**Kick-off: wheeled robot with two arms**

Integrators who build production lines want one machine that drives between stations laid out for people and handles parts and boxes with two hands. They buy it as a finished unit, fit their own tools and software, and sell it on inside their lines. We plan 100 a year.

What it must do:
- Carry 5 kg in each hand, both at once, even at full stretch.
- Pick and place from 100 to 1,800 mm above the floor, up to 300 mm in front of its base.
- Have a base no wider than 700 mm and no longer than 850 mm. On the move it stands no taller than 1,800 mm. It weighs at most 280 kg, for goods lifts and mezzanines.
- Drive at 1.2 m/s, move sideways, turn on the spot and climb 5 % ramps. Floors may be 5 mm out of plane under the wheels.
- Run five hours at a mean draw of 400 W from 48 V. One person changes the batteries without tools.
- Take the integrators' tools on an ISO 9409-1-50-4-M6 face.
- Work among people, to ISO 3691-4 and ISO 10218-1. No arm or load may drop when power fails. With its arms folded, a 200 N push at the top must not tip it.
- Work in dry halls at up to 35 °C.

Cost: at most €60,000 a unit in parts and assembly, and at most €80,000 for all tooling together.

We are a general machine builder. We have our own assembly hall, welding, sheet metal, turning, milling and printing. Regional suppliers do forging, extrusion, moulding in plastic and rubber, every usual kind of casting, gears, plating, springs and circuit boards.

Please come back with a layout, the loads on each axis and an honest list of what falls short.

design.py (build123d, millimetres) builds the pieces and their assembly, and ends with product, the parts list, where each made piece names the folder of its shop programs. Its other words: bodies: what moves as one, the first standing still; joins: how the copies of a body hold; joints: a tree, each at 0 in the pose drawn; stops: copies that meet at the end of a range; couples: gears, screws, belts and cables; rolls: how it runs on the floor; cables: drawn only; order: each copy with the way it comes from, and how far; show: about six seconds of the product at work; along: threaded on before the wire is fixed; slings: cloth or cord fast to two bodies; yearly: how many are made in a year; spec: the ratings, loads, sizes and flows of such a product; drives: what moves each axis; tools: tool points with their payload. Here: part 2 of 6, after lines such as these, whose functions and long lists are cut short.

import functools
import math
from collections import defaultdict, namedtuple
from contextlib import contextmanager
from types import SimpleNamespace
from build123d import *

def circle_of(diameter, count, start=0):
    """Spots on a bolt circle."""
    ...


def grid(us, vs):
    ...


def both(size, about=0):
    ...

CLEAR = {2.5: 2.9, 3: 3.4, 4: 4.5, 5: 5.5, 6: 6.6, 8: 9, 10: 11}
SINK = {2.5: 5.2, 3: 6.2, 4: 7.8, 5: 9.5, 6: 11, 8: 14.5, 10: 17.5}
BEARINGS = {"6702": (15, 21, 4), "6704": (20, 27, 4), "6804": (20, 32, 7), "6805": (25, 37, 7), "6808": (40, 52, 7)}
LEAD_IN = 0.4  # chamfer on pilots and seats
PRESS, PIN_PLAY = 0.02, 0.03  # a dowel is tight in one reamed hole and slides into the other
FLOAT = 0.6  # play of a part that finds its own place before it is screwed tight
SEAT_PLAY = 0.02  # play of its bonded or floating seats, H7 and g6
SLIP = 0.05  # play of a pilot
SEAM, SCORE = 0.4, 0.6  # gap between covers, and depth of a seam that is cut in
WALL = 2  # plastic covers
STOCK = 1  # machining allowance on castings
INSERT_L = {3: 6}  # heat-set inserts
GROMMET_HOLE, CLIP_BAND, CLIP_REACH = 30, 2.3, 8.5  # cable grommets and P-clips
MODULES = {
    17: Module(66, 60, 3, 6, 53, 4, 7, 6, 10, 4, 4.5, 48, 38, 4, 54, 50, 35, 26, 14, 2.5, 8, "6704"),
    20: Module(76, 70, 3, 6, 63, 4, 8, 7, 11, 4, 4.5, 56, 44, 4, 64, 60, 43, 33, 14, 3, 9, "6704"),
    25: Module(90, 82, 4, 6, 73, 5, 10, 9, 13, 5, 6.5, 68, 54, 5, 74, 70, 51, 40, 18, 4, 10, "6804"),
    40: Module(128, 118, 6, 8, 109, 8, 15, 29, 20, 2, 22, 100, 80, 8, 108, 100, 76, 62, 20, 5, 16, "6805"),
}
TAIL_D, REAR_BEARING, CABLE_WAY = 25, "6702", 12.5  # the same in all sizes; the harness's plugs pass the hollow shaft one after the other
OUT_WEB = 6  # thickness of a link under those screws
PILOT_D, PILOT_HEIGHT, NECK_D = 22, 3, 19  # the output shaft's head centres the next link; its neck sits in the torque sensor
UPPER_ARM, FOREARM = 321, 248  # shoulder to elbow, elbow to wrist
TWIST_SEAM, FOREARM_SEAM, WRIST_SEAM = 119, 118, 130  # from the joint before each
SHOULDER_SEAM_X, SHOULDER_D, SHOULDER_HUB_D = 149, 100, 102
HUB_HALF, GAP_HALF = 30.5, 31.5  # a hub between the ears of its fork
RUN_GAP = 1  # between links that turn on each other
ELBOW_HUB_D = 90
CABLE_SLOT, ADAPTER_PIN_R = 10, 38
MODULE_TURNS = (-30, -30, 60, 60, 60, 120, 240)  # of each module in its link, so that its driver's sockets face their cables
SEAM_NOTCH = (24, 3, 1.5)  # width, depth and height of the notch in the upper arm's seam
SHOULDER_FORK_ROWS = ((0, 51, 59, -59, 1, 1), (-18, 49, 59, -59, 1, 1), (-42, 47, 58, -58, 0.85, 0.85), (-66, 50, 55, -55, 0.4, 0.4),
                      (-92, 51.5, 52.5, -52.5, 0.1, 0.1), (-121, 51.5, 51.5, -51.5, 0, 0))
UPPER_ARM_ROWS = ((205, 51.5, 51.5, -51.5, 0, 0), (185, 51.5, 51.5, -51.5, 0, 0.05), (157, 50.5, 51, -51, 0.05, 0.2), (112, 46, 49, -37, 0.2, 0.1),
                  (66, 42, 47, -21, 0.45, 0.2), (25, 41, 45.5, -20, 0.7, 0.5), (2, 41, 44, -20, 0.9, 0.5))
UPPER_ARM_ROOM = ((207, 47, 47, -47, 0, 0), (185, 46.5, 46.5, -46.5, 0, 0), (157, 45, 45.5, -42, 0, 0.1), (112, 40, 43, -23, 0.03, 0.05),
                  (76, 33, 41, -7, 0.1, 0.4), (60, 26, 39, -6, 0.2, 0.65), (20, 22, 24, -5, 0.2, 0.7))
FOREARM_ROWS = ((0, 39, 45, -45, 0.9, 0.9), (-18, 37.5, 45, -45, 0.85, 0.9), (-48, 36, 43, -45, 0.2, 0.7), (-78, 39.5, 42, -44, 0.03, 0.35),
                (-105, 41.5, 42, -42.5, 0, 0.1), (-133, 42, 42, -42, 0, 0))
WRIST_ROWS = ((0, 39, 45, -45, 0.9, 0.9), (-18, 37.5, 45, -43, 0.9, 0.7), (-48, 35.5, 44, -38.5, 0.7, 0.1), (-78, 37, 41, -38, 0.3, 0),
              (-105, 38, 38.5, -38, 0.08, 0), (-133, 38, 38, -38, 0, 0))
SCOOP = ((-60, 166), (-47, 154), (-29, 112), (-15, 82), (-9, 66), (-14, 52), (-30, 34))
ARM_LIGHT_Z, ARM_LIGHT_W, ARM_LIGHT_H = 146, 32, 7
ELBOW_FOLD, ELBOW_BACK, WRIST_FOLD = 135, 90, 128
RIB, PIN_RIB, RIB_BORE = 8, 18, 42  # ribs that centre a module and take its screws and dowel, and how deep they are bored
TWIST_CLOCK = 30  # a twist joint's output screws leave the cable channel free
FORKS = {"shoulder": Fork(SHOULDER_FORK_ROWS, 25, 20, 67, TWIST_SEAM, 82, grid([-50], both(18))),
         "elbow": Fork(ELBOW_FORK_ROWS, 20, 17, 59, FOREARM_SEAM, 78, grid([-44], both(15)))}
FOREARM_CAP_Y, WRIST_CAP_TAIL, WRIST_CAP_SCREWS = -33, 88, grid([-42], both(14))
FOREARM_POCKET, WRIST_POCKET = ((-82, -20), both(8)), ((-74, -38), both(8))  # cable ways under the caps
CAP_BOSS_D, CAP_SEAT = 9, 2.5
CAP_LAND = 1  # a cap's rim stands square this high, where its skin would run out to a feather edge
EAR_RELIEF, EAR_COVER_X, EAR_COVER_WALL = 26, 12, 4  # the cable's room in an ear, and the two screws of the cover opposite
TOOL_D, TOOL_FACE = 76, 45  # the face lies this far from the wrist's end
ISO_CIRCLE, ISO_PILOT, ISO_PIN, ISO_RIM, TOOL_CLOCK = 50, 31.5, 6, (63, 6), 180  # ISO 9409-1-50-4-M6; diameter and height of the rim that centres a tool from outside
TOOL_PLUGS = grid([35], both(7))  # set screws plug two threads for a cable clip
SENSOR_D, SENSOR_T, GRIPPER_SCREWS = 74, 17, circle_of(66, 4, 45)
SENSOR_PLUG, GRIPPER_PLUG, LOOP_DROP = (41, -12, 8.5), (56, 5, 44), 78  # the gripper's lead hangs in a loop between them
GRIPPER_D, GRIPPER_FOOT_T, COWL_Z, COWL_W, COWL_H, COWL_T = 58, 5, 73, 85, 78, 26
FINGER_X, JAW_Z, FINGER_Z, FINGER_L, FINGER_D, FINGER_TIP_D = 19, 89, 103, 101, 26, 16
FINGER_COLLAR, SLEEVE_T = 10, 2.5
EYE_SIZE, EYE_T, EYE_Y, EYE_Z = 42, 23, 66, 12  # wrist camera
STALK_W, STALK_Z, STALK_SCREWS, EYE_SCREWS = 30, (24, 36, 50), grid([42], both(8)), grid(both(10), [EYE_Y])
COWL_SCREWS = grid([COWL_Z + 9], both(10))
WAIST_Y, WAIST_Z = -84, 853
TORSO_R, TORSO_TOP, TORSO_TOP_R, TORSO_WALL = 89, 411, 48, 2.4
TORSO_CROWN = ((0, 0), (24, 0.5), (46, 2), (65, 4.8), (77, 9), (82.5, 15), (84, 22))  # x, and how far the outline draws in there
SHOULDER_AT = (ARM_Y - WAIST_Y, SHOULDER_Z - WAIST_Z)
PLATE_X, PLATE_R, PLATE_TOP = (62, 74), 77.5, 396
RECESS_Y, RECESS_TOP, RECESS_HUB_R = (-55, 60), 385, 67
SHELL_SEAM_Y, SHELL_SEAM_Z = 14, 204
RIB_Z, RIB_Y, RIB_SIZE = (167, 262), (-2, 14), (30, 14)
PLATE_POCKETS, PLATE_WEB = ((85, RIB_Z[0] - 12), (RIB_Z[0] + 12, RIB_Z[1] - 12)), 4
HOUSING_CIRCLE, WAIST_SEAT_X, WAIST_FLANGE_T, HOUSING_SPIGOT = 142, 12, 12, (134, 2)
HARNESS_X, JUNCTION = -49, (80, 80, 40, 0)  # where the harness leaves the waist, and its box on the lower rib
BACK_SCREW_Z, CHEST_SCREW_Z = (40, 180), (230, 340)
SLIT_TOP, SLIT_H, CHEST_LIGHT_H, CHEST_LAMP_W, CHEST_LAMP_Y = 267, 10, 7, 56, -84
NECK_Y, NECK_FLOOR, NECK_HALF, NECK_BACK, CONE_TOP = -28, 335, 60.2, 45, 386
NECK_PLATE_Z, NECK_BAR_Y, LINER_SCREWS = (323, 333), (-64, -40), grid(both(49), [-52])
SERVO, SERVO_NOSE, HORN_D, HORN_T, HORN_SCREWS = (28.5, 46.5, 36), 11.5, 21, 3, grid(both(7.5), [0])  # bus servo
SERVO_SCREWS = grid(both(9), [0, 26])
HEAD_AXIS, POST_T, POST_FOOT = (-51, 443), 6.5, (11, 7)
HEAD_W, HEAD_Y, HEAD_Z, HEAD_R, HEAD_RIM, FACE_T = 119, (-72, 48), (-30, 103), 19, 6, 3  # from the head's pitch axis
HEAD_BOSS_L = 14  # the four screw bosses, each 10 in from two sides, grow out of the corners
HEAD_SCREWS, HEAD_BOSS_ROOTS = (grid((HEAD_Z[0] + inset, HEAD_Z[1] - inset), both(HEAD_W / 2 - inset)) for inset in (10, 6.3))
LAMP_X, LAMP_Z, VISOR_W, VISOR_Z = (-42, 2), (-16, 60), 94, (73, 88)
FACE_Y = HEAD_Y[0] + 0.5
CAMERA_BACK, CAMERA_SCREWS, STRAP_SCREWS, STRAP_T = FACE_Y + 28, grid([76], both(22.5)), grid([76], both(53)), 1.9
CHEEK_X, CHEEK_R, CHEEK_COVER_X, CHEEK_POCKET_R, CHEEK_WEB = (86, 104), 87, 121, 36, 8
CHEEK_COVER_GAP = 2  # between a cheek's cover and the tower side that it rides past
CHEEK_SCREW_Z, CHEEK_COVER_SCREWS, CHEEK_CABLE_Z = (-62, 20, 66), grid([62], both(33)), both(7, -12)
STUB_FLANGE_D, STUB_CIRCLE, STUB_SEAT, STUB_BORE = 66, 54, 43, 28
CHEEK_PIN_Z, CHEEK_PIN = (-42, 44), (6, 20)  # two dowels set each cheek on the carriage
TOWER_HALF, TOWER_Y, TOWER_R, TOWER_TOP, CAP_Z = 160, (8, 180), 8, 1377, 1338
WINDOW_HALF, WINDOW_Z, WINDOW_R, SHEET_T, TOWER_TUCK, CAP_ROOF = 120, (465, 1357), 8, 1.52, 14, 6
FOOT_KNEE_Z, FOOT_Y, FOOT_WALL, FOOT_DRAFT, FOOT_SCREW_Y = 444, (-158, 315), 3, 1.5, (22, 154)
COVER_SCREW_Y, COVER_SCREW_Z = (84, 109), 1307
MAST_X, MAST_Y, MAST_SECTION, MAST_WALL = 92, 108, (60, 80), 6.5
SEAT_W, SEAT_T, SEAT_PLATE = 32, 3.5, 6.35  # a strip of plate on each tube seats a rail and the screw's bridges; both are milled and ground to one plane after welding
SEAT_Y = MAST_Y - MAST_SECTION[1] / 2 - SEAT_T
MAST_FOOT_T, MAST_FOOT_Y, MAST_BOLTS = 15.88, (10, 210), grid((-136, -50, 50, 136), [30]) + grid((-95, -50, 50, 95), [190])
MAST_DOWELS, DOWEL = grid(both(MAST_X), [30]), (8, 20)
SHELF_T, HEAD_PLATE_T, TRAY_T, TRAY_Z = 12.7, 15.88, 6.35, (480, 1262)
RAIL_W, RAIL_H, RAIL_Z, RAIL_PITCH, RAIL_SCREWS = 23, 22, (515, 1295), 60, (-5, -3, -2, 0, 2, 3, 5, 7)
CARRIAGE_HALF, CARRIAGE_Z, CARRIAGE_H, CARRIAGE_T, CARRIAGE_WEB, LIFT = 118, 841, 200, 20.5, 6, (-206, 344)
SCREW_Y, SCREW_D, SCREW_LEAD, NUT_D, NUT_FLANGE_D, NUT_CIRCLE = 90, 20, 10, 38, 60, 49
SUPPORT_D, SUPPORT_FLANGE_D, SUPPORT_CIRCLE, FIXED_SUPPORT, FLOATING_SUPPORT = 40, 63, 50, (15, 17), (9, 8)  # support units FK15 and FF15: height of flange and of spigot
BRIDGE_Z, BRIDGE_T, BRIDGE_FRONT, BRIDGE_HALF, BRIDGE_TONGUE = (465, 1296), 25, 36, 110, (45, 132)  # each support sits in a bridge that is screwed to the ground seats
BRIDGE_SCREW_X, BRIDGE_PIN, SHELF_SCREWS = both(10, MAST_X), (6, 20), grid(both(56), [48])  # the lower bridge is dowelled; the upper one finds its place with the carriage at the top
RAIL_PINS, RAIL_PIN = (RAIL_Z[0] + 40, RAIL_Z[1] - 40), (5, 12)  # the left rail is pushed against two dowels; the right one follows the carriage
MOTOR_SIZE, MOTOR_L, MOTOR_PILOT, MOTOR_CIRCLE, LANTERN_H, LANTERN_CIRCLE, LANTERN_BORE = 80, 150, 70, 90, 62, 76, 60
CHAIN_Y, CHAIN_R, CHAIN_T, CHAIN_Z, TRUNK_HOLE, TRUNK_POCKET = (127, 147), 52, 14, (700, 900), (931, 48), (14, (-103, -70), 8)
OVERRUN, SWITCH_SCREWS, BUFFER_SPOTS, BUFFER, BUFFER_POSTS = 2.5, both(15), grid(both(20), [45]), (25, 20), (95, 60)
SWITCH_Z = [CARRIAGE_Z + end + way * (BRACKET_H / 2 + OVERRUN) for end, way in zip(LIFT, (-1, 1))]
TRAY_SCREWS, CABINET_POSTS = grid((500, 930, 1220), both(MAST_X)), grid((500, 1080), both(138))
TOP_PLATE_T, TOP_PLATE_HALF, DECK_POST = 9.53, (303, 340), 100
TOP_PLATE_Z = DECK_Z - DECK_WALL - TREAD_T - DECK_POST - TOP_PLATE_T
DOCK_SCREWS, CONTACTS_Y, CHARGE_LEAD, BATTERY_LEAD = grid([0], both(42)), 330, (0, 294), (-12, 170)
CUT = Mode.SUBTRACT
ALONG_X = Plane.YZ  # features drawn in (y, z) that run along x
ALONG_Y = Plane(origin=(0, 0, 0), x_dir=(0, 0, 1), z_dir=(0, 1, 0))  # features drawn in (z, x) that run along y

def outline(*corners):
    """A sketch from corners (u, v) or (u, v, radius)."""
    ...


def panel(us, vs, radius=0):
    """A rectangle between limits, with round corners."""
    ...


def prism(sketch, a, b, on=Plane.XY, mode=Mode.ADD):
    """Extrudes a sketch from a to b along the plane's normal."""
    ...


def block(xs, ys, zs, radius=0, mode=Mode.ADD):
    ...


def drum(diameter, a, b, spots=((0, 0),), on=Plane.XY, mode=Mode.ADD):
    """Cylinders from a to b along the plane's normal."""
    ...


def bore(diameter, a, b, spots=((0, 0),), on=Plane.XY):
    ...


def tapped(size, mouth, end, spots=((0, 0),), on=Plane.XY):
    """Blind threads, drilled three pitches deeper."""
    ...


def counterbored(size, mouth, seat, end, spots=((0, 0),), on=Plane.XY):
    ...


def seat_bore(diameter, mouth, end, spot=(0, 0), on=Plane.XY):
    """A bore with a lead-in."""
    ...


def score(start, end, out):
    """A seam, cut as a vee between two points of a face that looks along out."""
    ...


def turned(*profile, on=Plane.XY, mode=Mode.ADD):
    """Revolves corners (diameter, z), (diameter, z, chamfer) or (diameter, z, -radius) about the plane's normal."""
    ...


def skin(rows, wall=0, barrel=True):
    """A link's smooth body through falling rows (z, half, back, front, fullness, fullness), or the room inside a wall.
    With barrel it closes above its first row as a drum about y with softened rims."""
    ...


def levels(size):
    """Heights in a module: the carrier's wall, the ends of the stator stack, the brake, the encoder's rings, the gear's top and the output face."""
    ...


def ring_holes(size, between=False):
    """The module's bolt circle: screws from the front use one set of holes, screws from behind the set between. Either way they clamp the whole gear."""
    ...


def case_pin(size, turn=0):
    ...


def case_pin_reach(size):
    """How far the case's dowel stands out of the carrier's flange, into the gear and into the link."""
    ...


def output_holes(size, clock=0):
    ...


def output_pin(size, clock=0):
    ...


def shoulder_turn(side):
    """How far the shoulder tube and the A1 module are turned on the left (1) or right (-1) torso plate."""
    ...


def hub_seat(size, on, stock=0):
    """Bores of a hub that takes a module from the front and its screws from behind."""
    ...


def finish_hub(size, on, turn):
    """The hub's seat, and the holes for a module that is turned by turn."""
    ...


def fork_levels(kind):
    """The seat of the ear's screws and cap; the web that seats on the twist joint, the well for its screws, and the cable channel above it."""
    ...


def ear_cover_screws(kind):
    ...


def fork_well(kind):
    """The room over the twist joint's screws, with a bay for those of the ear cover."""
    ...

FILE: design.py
def fork_casting(kind):
    """The ear at +y bolts to the joint above, and is crowned to fill its cap, for it carries the arm alone. The skirt at -z covers the gear of the twist joint below."""
    f, z = FORKS[kind], fork_levels(kind)
    seat = MODULES[f.foot].out_d + 2
    with BuildPart() as crown:
        add(skin(f.rows, WALL + 0.6))
        block(both(80), (z.cap - 1, 80), (SEAM + WALL + 0.6 - f.tail, 80), mode=Mode.INTERSECT)
    with BuildPart() as fork:
        add(skin(f.rows))
        prism(outline((GAP_HALF, 80), (GAP_HALF, -f.floor, 3), (-GAP_HALF, -f.floor), (-GAP_HALF, -f.tail), (-80, -f.tail), (-80, 80)), -80, 80, ALONG_X, CUT)
        block(both(80), (z.cap, 80), (-f.tail, 80), mode=CUT)
        add(crown.part)
        block(both(80), both(80), (-200, RUN_GAP - f.length - STOCK), mode=CUT)
        bore(MODULES[f.ear].od + 2 - 2 * STOCK, 0, levels(f.ear).out - STOCK, on=ALONG_Y)
        turned((0, -200), (z.skirt, -200), (z.skirt, z.web + 1, -3), (seat, z.web + 1), (seat, z.web - STOCK), (0, z.web - STOCK), mode=CUT)
        prism(fork_well(kind), z.web + OUT_WEB, -f.floor, mode=CUT)
    return fork.part


def fork_slot(kind):
    return panel((fork_levels(kind).channel - CABLE_SLOT / 2, -MODULES[FORKS[kind].ear].od / 2 - 4), both(CABLE_SLOT / 2), CABLE_SLOT / 2)


def fork_groove(kind):
    """The cable's way over the ear's crown."""
    return panel((-FORKS[kind].tail, 0), both(CABLE_SLOT / 2))


def seam_notch():
    rim, (width, depth, _) = SHOULDER_FORK_ROWS[-1][1], SEAM_NOTCH
    return panel(both(width / 2), (-rim - 8, depth - rim), 3.5)


def make_fork(kind):
    f, z = FORKS[kind], fork_levels(kind)
    ear, foot, face, end = MODULES[f.ear], MODULES[f.foot], levels(f.ear).out, RUN_GAP - f.length
    with BuildPart() as fork:
        add(fork_casting(kind))
        block(both(80), both(80), (-200, end), mode=CUT)
        bore(ear.od + 2, 0, face, on=ALONG_Y)
        seat_bore(PILOT_D, face, z.cap, on=ALONG_Y)
        bore(EAR_RELIEF, z.cap, 80, on=ALONG_Y)
        counterbored(ear.out_screw, 80, z.cap, face, output_holes(f.ear), ALONG_Y)
        bore(ear.out_screw - PRESS, face, 80, output_pin(f.ear), ALONG_Y)
        bore(foot.out_d + 4, z.web - 2 * STOCK, z.web)
        seat_bore(PILOT_D, z.web, z.web + OUT_WEB)
        bore(CLEAR[foot.out_screw], z.web, z.web + OUT_WEB, output_holes(f.foot, TWIST_CLOCK))
        bore(foot.out_screw - PRESS, z.web, z.web + OUT_WEB, output_pin(f.foot, TWIST_CLOCK))
        prism(fork_groove(kind), 80, z.cap, ALONG_Y, CUT)
        prism(fork_slot(kind), z.cap, GAP_HALF + 2, ALONG_Y, CUT)
        bore(CABLE_WAY, 80, 0, [(z.channel, 0)], ALONG_Y)
        bore(SINK[3], 80, 0, ear_cover_screws(kind), ALONG_Y)
        bore(CLEAR[3], 0, -GAP_HALF, ear_cover_screws(kind), ALONG_Y)
        bore(CAP_BOSS_D + 2, z.cap, 80, f.screws, ALONG_Y)
        tapped(3, z.cap, z.cap - 7, f.screws, ALONG_Y)
        if kind == "shoulder":
            prism(seam_notch(), end, end + SEAM_NOTCH[2], mode=CUT)
    return fork.part


def make_link_cap(rows, face, tail, screws):
    """The part of a link's skin beyond the face at y, as a shell with two screw bosses."""
    way = math.copysign(1, face)
    with BuildPart() as room:
        add(skin(rows, WALL))
        block(both(80), both(80), (-200, SEAM + WALL - tail), mode=CUT)
        drum(CAP_BOSS_D, face - way, way * 80, screws, ALONG_Y, CUT)
    with BuildPart() as cap:
        add(skin(rows))
        prism(panel((SEAM - tail, 80), both(80)), face + way * CAP_LAND, way * 80, ALONG_Y, Mode.INTERSECT)
        extrude(cap.faces().filter_by(Plane.XZ), amount=CAP_LAND, dir=(0, -way, 0))
        add(room.part, mode=CUT)
        counterbored(3, way * 80, face + way * CAP_SEAT, face, screws, ALONG_Y)
    return cap.part


def make_ear_cap(kind):
    f = FORKS[kind]
    return make_link_cap(f.rows, fork_levels(kind).cap, f.tail, f.screws)


def make_ear_cover(kind):
    """The fork's other ear, over the module's driver. Two screws draw it on from inside the fork, one each side of the cable."""
    f, spots = FORKS[kind], ear_cover_screws(kind)
    with BuildPart() as room:
        add(skin(f.rows, WALL))
        block(both(80), both(80), (-200, SEAM + WALL - f.tail), mode=CUT)
        for z, x in spots:
            prism(panel((-f.tail - 1, z + 5), both(5, x)), 1 - GAP_HALF, -80, ALONG_Y, CUT)
        with BuildSketch(ALONG_Y.offset(-GAP_HALF - WALL)):
            with Locations((-70, 0)):
                Rectangle(100, 160)
            Circle(MODULES[f.ear].od / 2 + 3, mode=CUT)
        extrude(amount=2 * WALL, mode=CUT)
    with BuildPart() as cover:
        add(skin(f.rows))
        prism(panel((SEAM - f.tail, 80), both(80)), -GAP_HALF, -80, ALONG_Y, Mode.INTERSECT)
        add(room.part, mode=CUT)
        bore(4, -GAP_HALF, -GAP_HALF - INSERT_L[3] - 2, spots, ALONG_Y)
    return cover.part


def arm_light_plane():
    """On the upper end of the scoop, looking out."""
    (y0, z0), (y1, z1) = SCOOP[1:3]
    return Plane((0, y0 + (y1 - y0) * (ARM_LIGHT_Z - z0) / (z1 - z0), ARM_LIGHT_Z), (1, 0, 0), (0, z1 - z0, y0 - y1))


def ribbed_room(room, size, pin):
    """A link's cored hollow along z, less the ribs that stand in to the module's can. The rib beside the spot pin is wider, for the dowel."""
    m, (x, y) = MODULES[size], pin[0]
    rib = min(ring_holes(size), key=lambda spot: math.dist(spot, (x, y)))
    with BuildSketch() as ribs:
        with PolarLocations(m.can / 2 + 12, m.count, 180 / m.count):
            Rectangle(30, RIB)
        with PolarLocations(m.can / 2 + 10, 1, math.degrees(math.atan2(y + rib[1], x + rib[0]))):
            Rectangle(34, PIN_RIB)
        Circle(m.can / 2 - STOCK, mode=CUT)
    with BuildPart() as hollow:
        add(room)
        prism(ribs.sketch, -300, 300, mode=CUT)
    return hollow.part


def upper_arm_room():
    with BuildPart() as room:
        add(ribbed_room(skin(UPPER_ARM_ROOM, barrel=False), 20, case_pin(20, MODULE_TURNS[2])))
        bore(ELBOW_HUB_D - 2, -50, 50, on=ALONG_X)
        block((-18, -2), (-1, 9), (MODULES[20].can / 2 + 2, 60), 3)  # cable way into the hub
    return room.part


def upper_arm_casting():
    """The A3 module seats in its top; the elbow hub lies about x."""
    top, relief = UPPER_ARM - TWIST_SEAM, ELBOW_HUB_D / 2 + 2
    scoop = outline((-90, SCOOP[0][1]), SCOOP[0], (*SCOOP[1], 20), (*SCOOP[2], 200), (*SCOOP[3], 100), (*SCOOP[4], 14), (*SCOOP[5], 25), SCOOP[6], (-90, SCOOP[6][1]))
    with BuildPart() as arm:
        add(skin(UPPER_ARM_ROWS, barrel=False))
        prism(scoop, -80, 80, ALONG_X, CUT)
        block(both(80), both(80), (top + STOCK, 300), mode=CUT)
        for side in (-1, 1):
            with BuildSketch(ALONG_X.offset(side * HUB_HALF)):
                Circle(relief)
                for turn in (ELBOW_FOLD + 2, -ELBOW_BACK - 2):
                    Rectangle(2 * relief - 10, 200, rotation=-turn, align=(Align.CENTER, Align.MAX))
            extrude(amount=side * 40, mode=CUT)
        drum(ELBOW_HUB_D, *both(HUB_HALF), on=ALONG_X)
        add(upper_arm_room(), mode=CUT)
        hub_seat(20, ALONG_X, STOCK)
    return arm.part


def upper_arm_slot():
    return panel(both(CABLE_SLOT / 2), (MODULES[20].can / 2 - 5, MODULES[20].od / 2 + 5), CABLE_SLOT / 2)


def arm_light_outline(play=0):
    return panel(both(ARM_LIGHT_W / 2 - play), both(ARM_LIGHT_H / 2 - play), ARM_LIGHT_H / 2 - play)


def make_upper_arm():
    top, m = UPPER_ARM - TWIST_SEAM, MODULES[20]
    with BuildPart() as arm:
        add(upper_arm_casting())
        finish_hub(20, ALONG_X, MODULE_TURNS[3])
        block(both(80), both(80), (top, 300), mode=CUT)
        seat_bore(m.can, top, top - RIB_BORE)
        tapped(m.screw, top, top - 11, ring_holes(20))
        bore(m.screw + PIN_PLAY, top, top - case_pin_reach(20) - 1.5, case_pin(20, MODULE_TURNS[2]))
        prism(upper_arm_slot(), -HUB_HALF, -2, ALONG_X, CUT)
        prism(arm_light_outline(), 5, -3, arm_light_plane(), CUT)
        bore(3.5, 0, -24, on=arm_light_plane())
    return arm.part


def make_arm_light():
    with BuildPart() as light:
        prism(arm_light_outline(0.1), -3, 0.5)
    return light.part


def wrist_pin(rows):
    """The dowel of the module that hangs overturned in the end of the forearm or the wrist."""
    return [(x, -y) for x, y in case_pin(17, MODULE_TURNS[4 if rows == FOREARM_ROWS else 6])]


def wrist_room(rows):
    mouth = 2 * rows[-1][1] - 8
    with BuildPart() as room:
        turned((0, -200), (mouth, -200), (mouth, 26 - WRIST_SEAM), (59, 42 - WRIST_SEAM), (46, -72), (20, -62), (0, -62))
    return ribbed_room(room.part, 17, wrist_pin(rows))


def wrist_half(rows, side):
    """Forearm and wrist meet face to face at y = 0; each gives up the other's side as far as that one swings."""
    clear, lean = rows[0][1] - 0.5, math.radians(178 - WRIST_FOLD)
    nose, flank = clear / math.sin(lean), 60 / math.tan(lean)
    with BuildPart() as half:
        add(skin(rows))
        prism(outline((80, -60), (-nose - flank, -60), (-nose, 0, 8), (-nose - flank, 60), (80, 60)), -side * RUN_GAP / 2, side * 80, ALONG_Y, CUT)
        block(both(80), both(80), (-200, -WRIST_SEAM - STOCK), mode=CUT)
        add(wrist_room(rows), mode=CUT)
    return half.part


def wrist_seat(rows):
    """The seat of the module at -z."""
    block(both(80), both(80), (-200, -WRIST_SEAM), mode=CUT)
    seat_bore(MODULES[17].can, -WRIST_SEAM, RIB_BORE - WRIST_SEAM)
    tapped(3, -WRIST_SEAM, 9 - WRIST_SEAM, ring_holes(17))
    bore(3 + PIN_PLAY, -WRIST_SEAM, case_pin_reach(17) + 1.5 - WRIST_SEAM, wrist_pin(rows))


def forearm_casting():
    """The A6 module seats in the hub about y, the A5 module in the end at -z."""
    with BuildPart() as arm:
        add(wrist_half(FOREARM_ROWS, 1))
        drum(MODULES[17].od, -RUN_GAP, STOCK, on=ALONG_Y)
        block(both(80), (-80, FOREARM_CAP_Y), (-WRIST_CAP_TAIL, 80), mode=CUT)
        bore(MODULES[17].can - 2 * STOCK, -80, 80, on=ALONG_Y)
        prism(panel(*FOREARM_POCKET, 6), -80, -6, ALONG_Y, CUT)
    return arm.part


def make_forearm():
    with BuildPart() as arm:
        add(forearm_casting())
        wrist_seat(FOREARM_ROWS)
        bore(MODULES[17].od + 2, 0, 2 * STOCK, on=ALONG_Y)
        seat_bore(MODULES[17].can, 0, -80, on=ALONG_Y)
        tapped(3, 0, -9, ring_holes(17), ALONG_Y)
        bore(3 + PIN_PLAY, 0, -case_pin_reach(17) - 1.5, case_pin(17, MODULE_TURNS[5]), ALONG_Y)
        tapped(3, FOREARM_CAP_Y, FOREARM_CAP_Y + 7, WRIST_CAP_SCREWS, ALONG_Y)
    return arm.part


def wrist_casting():
    """The ear at +y covers the A6 gear and bolts to it; the A7 module seats in the end at -z."""
    m, face = MODULES[17], levels(17).out
    with BuildPart() as wrist:
        add(wrist_half(WRIST_ROWS, -1))
        block(both(80), (face + OUT_WEB + STOCK, 80), (STOCK - WRIST_CAP_TAIL + 10, 80), mode=CUT)
        bore(m.od + 2 - 2 * STOCK, -20, face - STOCK, on=ALONG_Y)
        prism(panel(*WRIST_POCKET, 6), 80, 6, ALONG_Y, CUT)
    return wrist.part


def make_wrist():
    m, cap = MODULES[17], levels(17).out + OUT_WEB
    with BuildPart() as wrist:
        add(wrist_casting())
        wrist_seat(WRIST_ROWS)
        block(both(80), (cap, 80), (10 - WRIST_CAP_TAIL, 80), mode=CUT)
        bore(m.od + 2, -20, levels(17).out, on=ALONG_Y)
        seat_bore(PILOT_D, levels(17).out, cap, on=ALONG_Y)
        bore(CLEAR[m.out_screw], 0, cap, output_holes(17), ALONG_Y)
        bore(m.out_screw - PRESS, 0, cap, output_pin(17), ALONG_Y)
        tapped(3, cap, cap - 7, WRIST_CAP_SCREWS, ALONG_Y)
    return wrist.part


def make_forearm_cap():
    return make_link_cap(FOREARM_ROWS, FOREARM_CAP_Y, WRIST_CAP_TAIL, WRIST_CAP_SCREWS)


def make_wrist_cap():
    return make_link_cap(WRIST_ROWS, levels(17).out + OUT_WEB, WRIST_CAP_TAIL - 10, WRIST_CAP_SCREWS)


def make_tool_flange():
    m, face, (rim, high) = MODULES[17], levels(17).out, ISO_RIM  # the rim is h8
    with BuildPart() as flange:
        turned((m.od + 3, RUN_GAP, LEAD_IN), (TOOL_D, RUN_GAP, LEAD_IN), (TOOL_D, TOOL_FACE - high, 1), (rim, TOOL_FACE - high), (rim, TOOL_FACE, LEAD_IN), (ISO_PILOT, TOOL_FACE, LEAD_IN), (ISO_PILOT, face + OUT_WEB + 2),
               (PILOT_D, face + OUT_WEB + 2), (PILOT_D, face, LEAD_IN), (m.od + 3, face))
        counterbored(m.out_screw, TOOL_FACE, face + OUT_WEB, face, output_holes(17, TOOL_CLOCK))
        bore(m.out_screw - PRESS, face, TOOL_FACE, output_pin(17, TOOL_CLOCK))
        tapped(3, TOOL_D / 2, TOOL_D / 2 - 6, TOOL_PLUGS, ALONG_Y)
        bore(6, face, TOOL_FACE, circle_of(ISO_CIRCLE, 4, 45))
        bore(ISO_PIN, face, TOOL_FACE, [(ISO_CIRCLE / 2, 0)])  # H7
    return flange.part


def make_force_sensor():
    with BuildPart() as sensor:
        turned((10, -3), (ISO_PILOT - SLIP, -3, LEAD_IN), (ISO_PILOT - SLIP, 0), (SENSOR_D, 0, 1), (SENSOR_D, SENSOR_T, 1), (10, SENSOR_T))
        counterbored(6, SENSOR_T, 10, 0, circle_of(ISO_CIRCLE, 4, 45))
        bore(3, SENSOR_T, SENSOR_T - 8, GRIPPER_SCREWS)
        drum(ISO_PIN - SLIP, 0, -5, [(ISO_CIRCLE / 2, 0)])
        drum(8, SENSOR_D / 2 - 4, SENSOR_PLUG[0] + 4, [SENSOR_PLUG[1:]], ALONG_X)
    return sensor.part


def make_gripper_body():
    foot = SENSOR_T + GRIPPER_FOOT_T
    with BuildPart() as body:
        turned((0, SENSOR_T), (SENSOR_D, SENSOR_T, 0.5), (SENSOR_D, foot, 1), (GRIPPER_D, foot), (GRIPPER_D, COWL_Z), (0, COWL_Z))
        block(both(COWL_W / 2 - WALL - 0.3), both(COWL_H / 2 - WALL - 0.3), (COWL_Z, COWL_Z + 2), 10)
        block(both(35), both(20), (COWL_Z, JAW_Z + 6), 3)
        block(both(14), (1 + WALL - COWL_H / 2 - 0.8, 0), (COWL_Z, COWL_Z + 14))
        block(both(STALK_W / 2 - 2), (20, GRIPPER_D / 2 + 1), (foot + 2, 52))
        block(both(FINGER_X + 13.5), both(8), (JAW_Z - 12, JAW_Z + 7), mode=CUT)
        bore(6, -20, 20, grid([JAW_Z], both(FINGER_X)), ALONG_Y)
        bore(CLEAR[3], SENSOR_T, foot, GRIPPER_SCREWS)
        bore(SINK[3], COWL_Z, COWL_Z + 2, GRIPPER_SCREWS)
        bore(3, GRIPPER_D / 2 + 1, GRIPPER_D / 2 - 7, STALK_SCREWS, ALONG_Y)
        bore(3, -COWL_H / 2, 10 - COWL_H / 2, COWL_SCREWS, ALONG_Y)
        x, y, z = GRIPPER_PLUG
        drum(10, 20, x + 5, [(y, z)], ALONG_X)
        drum(8, y, y - 24, [(z, x)], ALONG_Y)
    return body.part


def make_gripper_jaw(driven):
    with BuildPart() as jaw:
        drum(2 * FINGER_X - 0.2, -4, 4, on=ALONG_Y)
        prism(outline((0, 0), (-9, -22), (2, -22)), -4, 4, ALONG_Y, Mode.INTERSECT)  # the sector that meshes with the other jaw's; no teeth
        drum(23 if driven else 21, -7.9, 7.9, on=ALONG_Y)
        drum(5.94, -20, 20, on=ALONG_Y)
        drum(14, 0, FINGER_Z - JAW_Z)
        bore(8, FINGER_Z - JAW_Z, 1)
    return jaw.part


def finger_taper(inset):
    """The gripping length of a finger, from its collar to its tip, less inset."""
    return (FINGER_D - 2 * inset, FINGER_COLLAR), (FINGER_TIP_D - 0.6 - 2 * inset, FINGER_L - inset, inset - 7), (0, FINGER_L - inset)


def make_finger():
    """Its M8 stud screws into the jaw with thread lock; a pin spanner takes it by the hole in its collar."""
    with BuildPart() as finger:
        turned((0, -11), (8, -11, 1), (8, -2.5), (6.2, -2.5), (6.2, 0), (FINGER_D, 0, 1), (FINGER_D, FINGER_COLLAR), *finger_taper(SLEEVE_T))
        bore(3.5, FINGER_D / 2, 6, [(FINGER_COLLAR / 2, 0)], ALONG_Y)
    return finger.part


def make_finger_sleeve():
    with BuildPart() as sleeve:
        turned(*finger_taper(0), *finger_taper(SLEEVE_T)[::-1])
    return sleeve.part


def make_gripper_cowl():
    top = COWL_Z + COWL_T
    sections = lambda wall: [Plane.XY.offset(z) * panel(both(COWL_W / 2 - wall - dx), both(COWL_H / 2 - wall - dy), 12 - wall)
                             for z, dx, dy in ((COWL_Z - wall, 0, 0), (top - 8 - wall / 2, 0, 0), (top - wall, 2, 9))]
    with BuildPart() as cowl:
        loft(sections(0), ruled=True)
        for x in both(FINGER_X + 2):
            loft([Plane.XY.offset(z) * panel(both(half, x), both(high), 13) for z, half, high in ((top - 1, 19.6, 22), (top + 7, 19.3, 17.5))])
        loft(sections(WALL), ruled=True, mode=CUT)
        for x in both(FINGER_X + 2):
            block(both(17.6, x), both(15), (top - 5, top + 8), 11, CUT)
        bore(CLEAR[3], -COWL_H, 0, COWL_SCREWS, ALONG_Y)
    return cowl.part


def stalk_steps():
    """What is milled off the block, from level to level: room for the force sensor, the screws' heads and the camera."""
    across = lambda front, back: panel(both(STALK_W), (front, back))
    return ((across(15, SENSOR_D / 2 + 1.5), (EYE_Z - 5, STALK_Z[0])), (across(GRIPPER_D / 2 + 6, 100), (STALK_Z[2], STALK_Z[1])),
            (across(EYE_Y - EYE_SIZE / 2 - 0.5, 100), (STALK_Z[1], EYE_Z)))


def make_camera_stalk():
    foot, shelf = GRIPPER_D / 2 + 1, EYE_Y - EYE_SIZE / 2
    with BuildPart() as stalk:
        block(both(STALK_W / 2), (foot, shelf + EYE_SIZE + 1), (EYE_Z - 5, STALK_Z[2]))
        for sketch, zs in stalk_steps():
            prism(sketch, *zs, mode=CUT)
        bore(CLEAR[3], foot, foot + 5, STALK_SCREWS, ALONG_Y)
        bore(CLEAR[3], EYE_Z - 5, EYE_Z, EYE_SCREWS)
    return stalk.part


def make_wrist_camera():
    with BuildPart() as camera:
        block(both(EYE_SIZE / 2), both(EYE_SIZE / 2, EYE_Y), (EYE_Z, EYE_Z + EYE_T - 1.5), 5)
        bore(3, EYE_Z, EYE_Z + 6, EYE_SCREWS)
    return camera.part


def make_wrist_camera_window():
    top = EYE_Z + EYE_T
    with BuildPart() as window:
        block(both(EYE_SIZE / 2 - 0.5), both(EYE_SIZE / 2 - 0.5, EYE_Y), (top - 1.5, top), 4.5)
        bore(7, top - 0.8, top, grid(both(9), [EYE_Y]))
    return window.part


@functools.cache
def torso_skin(wall=0):
    sections = []
    for x, inset in [(-x, inset) for x, inset in TORSO_CROWN[:0:-1]] + list(TORSO_CROWN):
        r, top = TORSO_R - inset - wall, TORSO_TOP - 0.8 * inset - wall
        corner = TORSO_TOP_R - inset - wall
        sections.append(ALONG_X.offset(x) * outline((-r, -r, r), (r, -r, r), (r, top, corner), (-r, top, corner)))
    return Solid.make_loft([section.outer_wire() for section in sections])


@functools.cache
def torso_shell():
    """All shells in one: open at the sides, where they lap over the black plates."""
    with BuildPart() as room:
        add(torso_skin(TORSO_WALL))
        block(both(PLATE_X[1] + 0.2), both(100), (-100, 450), mode=Mode.INTERSECT)
        spots = grid(BACK_SCREW_Z + CHEST_SCREW_Z, both(sum(PLATE_X) / 2))
        drum(11, PLATE_R, 100, spots, ALONG_Y, CUT)
        drum(11, -PLATE_R, -100, grid(both(sum(PLATE_X) / 2), [0]), mode=CUT)
    with BuildPart() as shell:
        add(torso_skin())
        add(room.part, mode=CUT)
        prism(panel(RECESS_Y, (-20, RECESS_TOP), 16), -100, 100, ALONG_X, CUT)
        bore(2 * RECESS_HUB_R, -100, 100, on=ALONG_X)
        counterbored(3, 100, PLATE_R + 2.5, PLATE_R, spots, ALONG_Y)
        counterbored(3, -100, -PLATE_R - 2.5, -PLATE_R, grid(both(sum(PLATE_X) / 2), [0]))
    return shell.part


def chest_arch(top, half, foot):
    """One line of the slit across the chest, closed below; drawn in (z, x)."""
    return outline((SHELL_SEAM_Z - 1, -foot), (top, -half, 16), (top, half, 16), (SHELL_SEAM_Z - 1, foot))


def slit_arches():
    low = SLIT_TOP - SLIT_H
    return chest_arch(SLIT_TOP, 50, 67), chest_arch(low, 49, 63.5), chest_arch(low - CHEST_LIGHT_H, 44, 58)


def chest_light_zone():
    with BuildPart() as zone:
        prism(slit_arches()[1], -100, -60, ALONG_Y)
        prism(slit_arches()[2], -100, -60, ALONG_Y, CUT)
        block(both(100), both(100), (0, SHELL_SEAM_Z + 26), mode=CUT)
    return zone.part


def make_belly_shell():
    with BuildPart() as zone:
        block(both(100), (-100, SHELL_SEAM_Y), (-100, SHELL_SEAM_Z))
        prism(slit_arches()[1], -100, -60, ALONG_Y)
        add(chest_light_zone(), mode=CUT)
    with BuildPart() as shell:
        add(torso_shell())
        add(zone.part, mode=Mode.INTERSECT)
    return shell.part


def make_back_shell():
    with BuildPart() as shell:
        add(torso_shell())
        block(both(100), (SHELL_SEAM_Y + SEAM, 100), (-100, SHELL_SEAM_Z), mode=Mode.INTERSECT)
    return shell.part


def make_chest_shell():
    with BuildPart() as shell:
        add(torso_shell())
        block(both(100), both(100), (SHELL_SEAM_Z + SEAM, 450), mode=Mode.INTERSECT)
        prism(slit_arches()[0], -100, -60, ALONG_Y, CUT)
        prism(outline((NECK_FLOOR, 3 - NECK_HALF, 14), (TORSO_TOP - 30, -NECK_HALF, 100), (450, -NECK_HALF), (450, NECK_HALF), (TORSO_TOP - 30, NECK_HALF, 100), (NECK_FLOOR, NECK_HALF - 3, 14)),
              -100, NECK_BACK, ALONG_Y, CUT)
    return shell.part

def make_chest_light():
    with BuildPart() as light:
        add(torso_shell())
        add(chest_light_zone(), mode=Mode.INTERSECT)
        block(both(CHEST_LAMP_W / 2), (1.5 - TORSO_R, CHEST_LAMP_Y), (SLIT_TOP - SLIT_H - CHEST_LIGHT_H + 0.3, SLIT_TOP - SLIT_H - 0.3))
    return light.part


def make_chest_lamp():
    with BuildPart() as lamp:
        block(both(CHEST_LAMP_W / 2), (0, 3), both(3))
    return lamp.part


def make_chest_trim():
    """Fills the slit; its flat back clears the torso plates."""
    with BuildPart() as trim:
        add(torso_skin())
        prism(chest_arch(SLIT_TOP - 0.2, 49.8, 66.8), -100, -PLATE_R - 1, ALONG_Y, Mode.INTERSECT)
        prism(slit_arches()[1], -100, -60, ALONG_Y, CUT)
        block(both(100), both(100), (0, SHELL_SEAM_Z), mode=CUT)
    return trim.part


def housing_holes():
    return circle_of(HOUSING_CIRCLE, 8, 22.5)


def neck_bar_holes():
    return grid(both(6, sum(NECK_BAR_Y) / 2), [sum(NECK_PLATE_Z) / 2])


def torso_plate_pockets():
    return [panel(both(PLATE_R - 14), zs, 10) for zs in PLATE_POCKETS]


def tube_pin(side):
    return [(SHOULDER_AT[0] + u, SHOULDER_AT[1] + side * v) for u, v in case_pin(25, 180 + shoulder_turn(side))]


def plate_seam():
    """Between the screws of each rib, from the waist to under the shoulder tube."""
    return [(sum(RIB_Y) / 2, z) for z in (0, SHOULDER_AT[1] - SHOULDER_D / 2 + 2)]


def waist_bearing_x():
    """The support bearing's inner face, measured from the middle of the torso."""
    return PLATE_X[0] + HOUSING_SPIGOT[1] + 0.3


def make_torso_plate(side):
    """Drawn in (y, z) with z = 0 on its -x face. The left plate passes the waist gear. The right one takes the housing's spigot and,
    bored in the same set-up, the support bearing, so that the waist's two bearings are in line."""
    thick, (_, outside, width) = PLATE_X[1] - PLATE_X[0], BEARINGS["6808"]
    inner, outer = (0, thick)[::side]
    with BuildPart() as plate:
        prism(outline((-PLATE_R, -PLATE_R, PLATE_R), (PLATE_R, -PLATE_R, PLATE_R), (PLATE_R, PLATE_TOP, 40), (-PLATE_R, PLATE_TOP, 40)), 0, thick)
        for pocket in torso_plate_pockets():
            prism(pocket, *sorted((inner, outer - side * PLATE_WEB)), mode=CUT)
        seat_bore(MODULES[25].can, outer, inner, SHOULDER_AT)
        bore(4, 0, thick, [(SHOULDER_AT[0] + u, SHOULDER_AT[1] + v) for u, v in ring_holes(25)])
        bore(4 + PIN_PLAY, 0, thick, tube_pin(side))
        if side > 0:
            bore(MODULES[40].od + 1, 0, thick)
        else:
            floor = PLATE_X[1] - waist_bearing_x()
            seat_bore(HOUSING_SPIGOT[0], inner, floor)
            seat_bore(outside + SEAT_PLAY, floor, floor - width)
            bore(outside - 3, 0, thick)
        score(*[(*spot, outer) for spot in plate_seam()], (0, 0, side))
        counterbored(5, outer, outer - side * 5.5, inner, housing_holes())
        counterbored(4, outer, outer - side * 4.5, inner, grid(RIB_Y, RIB_Z) + neck_bar_holes())
        tapped(3, PLATE_R, PLATE_R - 7, grid(BACK_SCREW_Z + CHEST_SCREW_Z, [thick / 2]), ALONG_X)
        tapped(3, -PLATE_R, 7 - PLATE_R, [(thick / 2, 0)], ALONG_Y)
    return plate.part


def make_waist_housing():
    m, end, back = MODULES[40], PLATE_X[0], WAIST_SEAT_X - WAIST_FLANGE_T
    spigot, tip = HOUSING_SPIGOT[0] - 2 * SLIP, -end - HOUSING_SPIGOT[1]  # its register is too large to bore, and is milled
    with BuildPart() as housing:
        turned((spigot, tip, LEAD_IN), (spigot, -end), (2 * PLATE_R, -end, 0.5), (2 * PLATE_R, end, 0.5), (m.od + 1, end, 0.5), (m.od + 1, WAIST_SEAT_X), (m.can, WAIST_SEAT_X, LEAD_IN),
               (m.can, back), (m.od + 2, back), (m.od + 2, tip, 0.3))
        bore(CLEAR[m.screw], back, WAIST_SEAT_X, ring_holes(40, True))
        bore(m.screw + PIN_PLAY, back, WAIST_SEAT_X, case_pin(40))
        tapped(5, end, end - 11, housing_holes())
        tapped(5, -end, 11 - end, housing_holes())
        bore(20, 40, 90, [(HARNESS_X, 0)], ALONG_Y)
    return housing.part


def make_torso_rib():
    with BuildPart() as rib:
        block(both(PLATE_X[0]), both(RIB_SIZE[0] / 2), both(RIB_SIZE[1] / 2))
        for side in (-1, 1):
            tapped(4, side * PLATE_X[0], side * (PLATE_X[0] - 10), grid(both((RIB_Y[1] - RIB_Y[0]) / 2), [0]), ALONG_X)
        tapped(4, -RIB_SIZE[0] / 2, 9 - RIB_SIZE[0] / 2, grid([0], both(JUNCTION[1] / 2 + 7)), ALONG_Y)
    return rib.part


def make_neck_plate():
    x, (front, back), thick = PLATE_X[0], NECK_BAR_Y, NECK_PLATE_Z[1] - NECK_PLATE_Z[0]
    with BuildPart() as plate:
        prism(outline((-x, front), (x, front), (x, back), (16, back, 7), (16, 8, 4), (-16, 8, 4), (-16, back, 7), (-x, back)), 0, thick)
        counterbored(3, 0, 4, thick, [(u, v + NECK_Y) for u, v in SERVO_SCREWS])
        bore(3, 0, thick, LINER_SCREWS)
        for side in (-1, 1):
            tapped(4, side * x, side * (x - 10), [(y, thick / 2) for y, _ in neck_bar_holes()], ALONG_X)
    return plate.part


def make_neck_liner():
    """The black well under the head, with the cone that hides the yaw servo."""
    floor, step = NECK_PLATE_Z[1], SHOULDER_AT[1] + MODULES[25].can / 2 + 1.5
    def well(inset, half):
        return prism(outline((-100, floor + inset), (-41 - inset, floor + inset, 3), (-34 - inset, step + inset, 6), (NECK_BACK + WALL - inset, step + inset),
                             (NECK_BACK + WALL - inset, 450), (-100, 450)), -half, half, ALONG_X, Mode.PRIVATE)
    def cone(wall):
        return loft([Plane.XY.offset(z) * panel(both(half - wall), (NECK_Y - half + wall, back - wall), half - wall - 0.5)
                     for z, half, back in ((floor - wall, 43, 40), (CONE_TOP - wall, 17.5, 24))], mode=Mode.PRIVATE)
    with BuildPart() as liner:
        add(well(0, NECK_HALF + 1.6))
        add(torso_skin(TORSO_WALL + 0.3), mode=Mode.INTERSECT)
        add(well(WALL, NECK_HALF) - cone(0), mode=CUT)
        add(cone(WALL), mode=CUT)
        bore(HORN_D + 7, CONE_TOP - 5, 450, [(0, NECK_Y)])
        bore(CLEAR[3], floor, floor + WALL, LINER_SCREWS)
    return liner.part


def make_servo_case():
    """The horn lies on z = 0; the screw holes are underneath and in the far end."""
    w, length, high = SERVO
    with BuildPart() as case:
        block(both(w / 2), (-SERVO_NOSE, length - SERVO_NOSE), (-high, 0), 4)
        bore(10, 0, -6)
        bore(3, -high, 7 - high, SERVO_SCREWS)
        bore(3, length - SERVO_NOSE, length - SERVO_NOSE - 7, grid((-10, -26), [0]), ALONG_Y)
    return case.part


def make_servo_horn():
    with BuildPart() as horn:
        turned((0, -5.9), (9.94, -5.9), (9.94, 0.2), (HORN_D, 0.2), (HORN_D, 0.2 + HORN_T + 1), (0, 0.2 + HORN_T + 1))
        bore(3, 0.2, HORN_T + 2, HORN_SCREWS)
    return horn.part


def post_rise():
    return (HEAD_AXIS[0] - NECK_Y, HEAD_AXIS[1] - NECK_PLATE_Z[1] - SERVO[2] - HORN_T - 1.2)


def make_neck_post():
    y, z = post_rise()
    with BuildPart() as post:
        prism(outline((-7, 0), (7, 0), (7, 22, 20), (y + 11.5, z - 4, 20), (y + 11.5, z + 10.5, 10), (y - 11.5, z + 10.5, 10), (y - 11.5, z - 12, 10), (-7, 20, 20)), *both(POST_T / 2), ALONG_X)
        block(both(POST_FOOT[0]), both(POST_FOOT[1]), (0, 4.5))
        bore(CLEAR[3], 0, 4.5, HORN_SCREWS)
        bore(CLEAR[3], *both(POST_T / 2), [(y, z + u) for u, _ in HORN_SCREWS], ALONG_X)
    return post.part


def head_outline(inset):
    return panel((HEAD_Z[0] + inset, HEAD_Z[1] - inset), both(HEAD_W / 2 - inset), HEAD_R - inset)


def make_head_shell():
    front, back = HEAD_Y[0], HEAD_Y[1] - 10
    with BuildPart() as shell:
        prism(head_outline(0), front, back, ALONG_Y)
        fillet(shell.edges().group_by(Axis.Y)[0], 4)
        prism(head_outline(HEAD_RIM), front, front + FACE_T + 0.5, ALONG_Y, CUT)
        loft([ALONG_Y.offset(front + y) * head_outline(inset) for y, inset in ((FACE_T + 0.5, HEAD_RIM + 4), (FACE_T + 2.5, HEAD_RIM + 4), (FACE_T + 12, WALL), (back - front, WALL))], ruled=True, mode=CUT)
        drum(9.5, back - HEAD_BOSS_L, back, HEAD_SCREWS, ALONG_Y)
        for spots in zip(HEAD_SCREWS, HEAD_BOSS_ROOTS):
            for drop, spot, d in zip((HEAD_BOSS_L, 2 * HEAD_BOSS_L), spots, (9.5, 1.2)):
                with BuildSketch(ALONG_Y.offset(back - drop)), Locations(spot):
                    Circle(d / 2)
            loft()
        bore(4, back, back - INSERT_L[3] - 4, HEAD_SCREWS, ALONG_Y)
        drum(9.5, front + FACE_T + 2, CAMERA_BACK, STRAP_SCREWS, ALONG_Y)
        bore(4, CAMERA_BACK, CAMERA_BACK - INSERT_L[3] - 2, STRAP_SCREWS, ALONG_Y)
        block(both(POST_T / 2 + 5), (-46, 60), (HEAD_Z[0] - 1, 0), 4, CUT)
    return shell.part


def head_servo_screws():
    return grid([0], [POST_T / 2 + HORN_T + 1.2 + x for x in (10, 26)])


def make_head_back():
    front, back = HEAD_Y[1] - 10, HEAD_Y[1]
    with BuildPart() as lid:
        prism(head_outline(0), front, back, ALONG_Y)
        fillet(lid.edges().group_by(Axis.Y)[-1], 5)
        prism(head_outline(WALL + 1), front, back - WALL - 1, ALONG_Y, CUT)
        drum(9.5, front, back - 2.5, HEAD_SCREWS, ALONG_Y)
        drum(11, SERVO[1] - SERVO_NOSE, back - 1, head_servo_screws(), ALONG_Y)
        counterbored(3, back, front + 3, front, HEAD_SCREWS, ALONG_Y)
        counterbored(3, back, SERVO[1] - SERVO_NOSE + 5, 0, head_servo_screws(), ALONG_Y)
        prism(panel((-40, 10), both(POST_T / 2 + 5), 4), 0, back, ALONG_Y, CUT)
    return lid.part


def visor_outline(play=0):
    return panel((VISOR_Z[0] + play, VISOR_Z[1] - play), both(VISOR_W / 2 - play), (VISOR_Z[1] - VISOR_Z[0]) / 2 - play)


def make_face_plate():
    with BuildPart() as face:
        prism(head_outline(HEAD_RIM + 0.2), 0, FACE_T, ALONG_Y)
        prism(visor_outline(), 0, FACE_T, ALONG_Y, CUT)
        prism(panel(LAMP_Z, LAMP_X, 6), 0, FACE_T, ALONG_Y, CUT)
    return face.part


def make_head_camera():
    shoulder, back = FACE_T + 0.3, CAMERA_BACK - FACE_Y
    with BuildPart() as camera:
        prism(visor_outline(0.3), 0.5, shoulder, ALONG_Y)
        prism(panel((VISOR_Z[0] - 8, VISOR_Z[1] - 1), both(VISOR_W / 2 - 3), 4), shoulder, back, ALONG_Y)
        bore(8, 0, 1.5, grid([sum(VISOR_Z) / 2], (-36, -7, 14, 36)), ALONG_Y)
        bore(3, back, back - 6, CAMERA_SCREWS, ALONG_Y)
    return camera.part


def make_camera_strap():
    """Holds the head camera between two bosses of the shell. Its front lies on y = 0."""
    z, x = STRAP_SCREWS[1]
    with BuildPart() as strap:
        prism(panel(both(6, z), both(x + 3.8), 3), 0, STRAP_T, ALONG_Y)
        bore(CLEAR[3], 0, STRAP_T, CAMERA_SCREWS + STRAP_SCREWS, ALONG_Y)
    return strap.part


def make_head_lamp():
    with BuildPart() as lamp:
        prism(panel((LAMP_Z[0] + 0.2, LAMP_Z[1] - 0.2), (LAMP_X[0] + 0.2, LAMP_X[1] - 0.2), 5.8), 0, FACE_T, ALONG_Y)
        prism(panel((LAMP_Z[0] + 1, LAMP_Z[1] + 3), (LAMP_X[0] - 1, LAMP_X[1] + 3), 6), FACE_T, FACE_T + 8, ALONG_Y)
    return lamp.part


def cheek_outline(inset, back):
    r = CHEEK_R - inset
    return outline((-r, -r, r), (back, -r), (back, r), (-r, r, r))


def cheek_pilot_slot():
    """The waist gear's pilot drops into it from above."""
    r = PILOT_D / 2
    return panel(both(r), (-r, CHEEK_R + 20), r)


def cheek_cable_way():
    return panel((STUB_CIRCLE / 2 + 1, TOWER_Y[0] - WAIST_Y + 10), (CHEEK_CABLE_Z[0] - 5, 9), 7)


def make_cheek(side):
    """Drawn in (y, z) with z = 0 on its -x face. The left cheek takes the waist gear's output, the right one the stub and the harness."""
    m, thick, back = MODULES[40], CHEEK_X[1] - CHEEK_X[0], TOWER_Y[0] - WAIST_Y
    inner, outer = (0, thick)[::side]
    web = inner + side * CHEEK_WEB
    with BuildPart() as cheek:
        prism(cheek_outline(0, back), 0, thick)
        if side > 0:
            counterbored(m.out_screw, outer, web + 2, inner, output_holes(40, TWIST_CLOCK))
            prism(cheek_pilot_slot(), 0, PILOT_HEIGHT + 0.5, mode=CUT)
            bore(m.out_screw + PIN_PLAY, 0, thick, output_pin(40, TWIST_CLOCK))
        else:
            bore(STUB_FLANGE_D + 6, outer, web)
            prism(cheek_cable_way(), outer, web + 4, mode=CUT)
            bore(STUB_SEAT + FLOAT, 0, thick)
            bore(4, 0, thick, circle_of(STUB_CIRCLE, 4, 45))
        tapped(8, back, back - 16, grid(CHEEK_SCREW_Z, [thick / 2]), ALONG_X)
        bore(CHEEK_PIN[0] + PIN_PLAY, back, back - CHEEK_PIN[1] / 2 - 2, grid(CHEEK_PIN_Z, [thick / 2]), ALONG_X)
        tapped(3, outer, outer - side * 7, CHEEK_COVER_SCREWS)
    return cheek.part


def make_cheek_cover():
    high, back = CHEEK_COVER_X - CHEEK_X[1], TOWER_Y[0] - WAIST_Y - CHEEK_COVER_GAP
    pocket = lambda r: panel((-r, 42 + r), both(r), r - 0.5)
    with BuildPart() as cover:
        loft([Plane.XY.offset(z) * cheek_outline(inset, back) for z, inset in ((0, 0), (2, 0), (high, 30))], ruled=True)
        loft([Plane.XY.offset(z) * cheek_outline(inset, back - WALL) for z, inset in ((0, WALL + 1), (0.5, WALL + 1), (high - WALL, 30.5))], ruled=True, mode=CUT)
        prism(pocket(CHEEK_POCKET_R + WALL), high - 3 - WALL, high - 1)
        prism(pocket(CHEEK_POCKET_R), high - 3, high, mode=CUT)
        loft([Plane.XY.offset(z) * pocket(r) for z, r in ((high - 3, CHEEK_POCKET_R - 2.5), (high - 1, CHEEK_POCKET_R - 10))])
        drum(CAP_BOSS_D, 0, high - 3, CHEEK_COVER_SCREWS)
        counterbored(3, high, CAP_SEAT, 0, CHEEK_COVER_SCREWS)
    return cover.part


def make_waist_stub():
    """It floats in the cheek until the bearing has centred it, and is then screwed tight."""
    d, _, width = BEARINGS["6808"]
    length = CHEEK_X[0] + CHEEK_WEB - waist_bearing_x() + 1
    with BuildPart() as stub:
        turned((STUB_BORE, 5, 1.5), (STUB_FLANGE_D, 5, 0.5), (STUB_FLANGE_D, 0), (STUB_SEAT, 0), (STUB_SEAT, width + 2 - length, LEAD_IN),
               (d - SEAT_PLAY, width + 2 - length), (d - SEAT_PLAY, -length, 0.8), (STUB_BORE, -length, 1.5))
        bore(CLEAR[4] + FLOAT, 0, 5, circle_of(STUB_CIRCLE, 4, 45))
    return stub.part


def mast_z():
    return TOP_PLATE_Z + TOP_PLATE_T + MAST_FOOT_T, CAP_Z - HEAD_PLATE_T


def mast_face(side):
    return MAST_Y + side * MAST_SECTION[1] / 2


def seat_z():
    return BRIDGE_Z[0] - 5, BRIDGE_Z[1] + BRIDGE_T


def seat_screws():
    """(z, x) about the middle of a mast tube: the rail's screws and both bridges'."""
    return [(CARRIAGE_Z + k * RAIL_PITCH, 0) for k in RAIL_SCREWS] + grid([z + BRIDGE_T / 2 for z in BRIDGE_Z], [x - MAST_X for x in BRIDGE_SCREW_X])


def seat_pins(side):
    """(d, spots) of the dowels that are reamed through a seat and its tube's wall."""
    return [(BRIDGE_PIN[0], [(BRIDGE_Z[0] + BRIDGE_T / 2, 0)])] + [(RAIL_PIN[0], grid(RAIL_PINS, [(RAIL_W + RAIL_PIN[0]) / 2]))] * (side > 0)


def make_rail_seat(side):
    """Stands on z = 0, and lies on its tube with y = 0."""
    low, top = seat_z()
    with BuildPart() as seat:
        block(both(SEAT_W / 2), (-SEAT_T, 0), (0, top - low))
        for size, spots in [(CLEAR[6], seat_screws())] + [(pin - PRESS, spots) for pin, spots in seat_pins(side)]:
            bore(size, -SEAT_T, 0, [(z - low, x) for z, x in spots], ALONG_Y)
    return seat.part


def make_mast_tube(side):
    """Stands on z = 0 with the rail's seat on its -y face; side tells its outer flank."""
    (w, d), (low, top) = MAST_SECTION, mast_z()
    with BuildPart() as tube:
        block(both(w / 2), both(d / 2), (0, top - low), 2 * MAST_WALL)
        block(both(w / 2 - MAST_WALL), both(d / 2 - MAST_WALL), (0, top - low), MAST_WALL, CUT)
        for size, spots in [(6, seat_screws())] + [(pin - PRESS, spots) for pin, spots in seat_pins(side)]:
            bore(size, -d / 2, MAST_WALL - d / 2, [(z - low, x) for z, x in spots], ALONG_Y)
        bore(5, d / 2, d / 2 - MAST_WALL, [(z - low, 0) for z, x in TRAY_SCREWS if x > 0], ALONG_Y)
        bore(4, side * w / 2, side * (w / 2 - MAST_WALL), [(y - MAST_Y, COVER_SCREW_Z - low) for y in COVER_SCREW_Y], ALONG_X)
        if side > 0:
            switches = [(SCREW_Y - MAST_Y, z + v - low) for z in SWITCH_Z for v in SWITCH_SCREWS]
            bore(4, -w / 2, MAST_WALL - w / 2, [*switches, (CHAIN_Y[0] + 3 - MAST_Y, CHAIN_Z[1] + 10 - low)], ALONG_X)
    return tube.part


def make_mast_foot():
    with BuildPart() as foot:
        front, back = MAST_FOOT_Y
        prism(outline((-150, front, 10), (150, front, 10), (150, back - 45, 10), (105, back, 10), (-105, back, 10), (-150, back - 45, 10)), 0, MAST_FOOT_T)
        bore(CLEAR[8], 0, MAST_FOOT_T, MAST_BOLTS)
        bore(DOWEL[0] + PIN_PLAY, 0, MAST_FOOT_T, MAST_DOWELS)
        bore(GROMMET_HOLE + 10, 0, MAST_FOOT_T, [BATTERY_LEAD])
        bore(14, 0, MAST_FOOT_T, grid(both(MAST_X), [MAST_Y]))  # the tubes drain
    return foot.part


def about_screw(diameter, count, start=0):
    return [(x, y + SCREW_Y) for x, y in circle_of(diameter, count, start)]


def make_mast_shelf():
    """The window's sill. It comes from the front, round the lantern and the tubes, and carries the covers."""
    half, tube, lantern = TOWER_HALF - SHEET_T, MAST_X + MAST_SECTION[0] / 2 + 3, MOTOR_SIZE / 2 + 4
    with BuildPart() as shelf:
        block(both(half), (TOWER_Y[0] + 2, 164), (0, SHELF_T), TOWER_R)
        block(both(tube), (SEAT_Y - 3, 180), (0, SHELF_T), 3, CUT)
        block(both(lantern), (SCREW_Y - lantern, 180), (0, SHELF_T), 8, CUT)
        bore(CLEAR[6], 0, SHELF_T, SHELF_SCREWS)
        for side in (-1, 1):
            tapped(4, side * half, side * (half - 9), grid(FOOT_SCREW_Y, [SHELF_T / 2]), ALONG_X)
    return shelf.part


def bridge_screws():
    return grid([BRIDGE_T / 2], [side * x for side in (-1, 1) for x in BRIDGE_SCREW_X])


def make_screw_bridge():
    """Lies across both rail seats, and reaches between the tubes to the ball screw."""
    half, (tongue, back) = BRIDGE_HALF, BRIDGE_TONGUE
    corners = [(half, BRIDGE_FRONT), (half, SEAT_Y), (tongue, SEAT_Y, 10), (tongue, back, 10)]
    with BuildPart() as bridge:
        prism(outline(*corners, *[(-x, *rest) for x, *rest in corners[::-1]]), 0, BRIDGE_T)
        for mouth in (0, BRIDGE_T):
            seat_bore(SUPPORT_D + SEAT_PLAY, mouth, BRIDGE_T / 2, (0, SCREW_Y))
        bore(5, 0, BRIDGE_T, about_screw(SUPPORT_CIRCLE, 4, 45))
        counterbored(5, BRIDGE_T, BRIDGE_T - 9, 0, about_screw(LANTERN_CIRCLE, 4, 45))
        bore(6, 0, BRIDGE_T, BUFFER_SPOTS + SHELF_SCREWS)
        counterbored(6, BRIDGE_FRONT, BRIDGE_FRONT + 6.5, SEAT_Y, bridge_screws(), ALONG_Y)
        bore(BRIDGE_PIN[0] + PIN_PLAY, BRIDGE_FRONT, SEAT_Y, grid([BRIDGE_T / 2], both(MAST_X)), ALONG_Y)
    return bridge.part


def cap_screws():
    return grid(both(142), (80, 138))


def make_mast_head():
    """It stays behind the plane of the rail seats, so that cutter and wheel run out over it."""
    with BuildPart() as plate:
        block(both(155), (SEAT_Y + 1.5, 152), (0, HEAD_PLATE_T), 8)
        bore(CLEAR[5], 0, HEAD_PLATE_T, cap_screws())
    return plate.part


def make_rail():
    """Size 25. Its foot lies on y = 0."""
    with BuildPart() as rail:
        half = RAIL_W / 2
        prism(outline((-half, 0), (-half, -7), (3 - half, -10), (3 - half, -13), (-half, -16), (-half, -RAIL_H), (half, -RAIL_H), (half, -16), (half - 3, -13), (half - 3, -10), (half, -7), (half, 0)),
              *(z - CARRIAGE_Z for z in RAIL_Z))
        counterbored(6, -RAIL_H, 9 - RAIL_H, 0, [(k * RAIL_PITCH, 0) for k in range(RAIL_SCREWS[0], RAIL_SCREWS[-1] + 1)], ALONG_Y)
    return rail.part
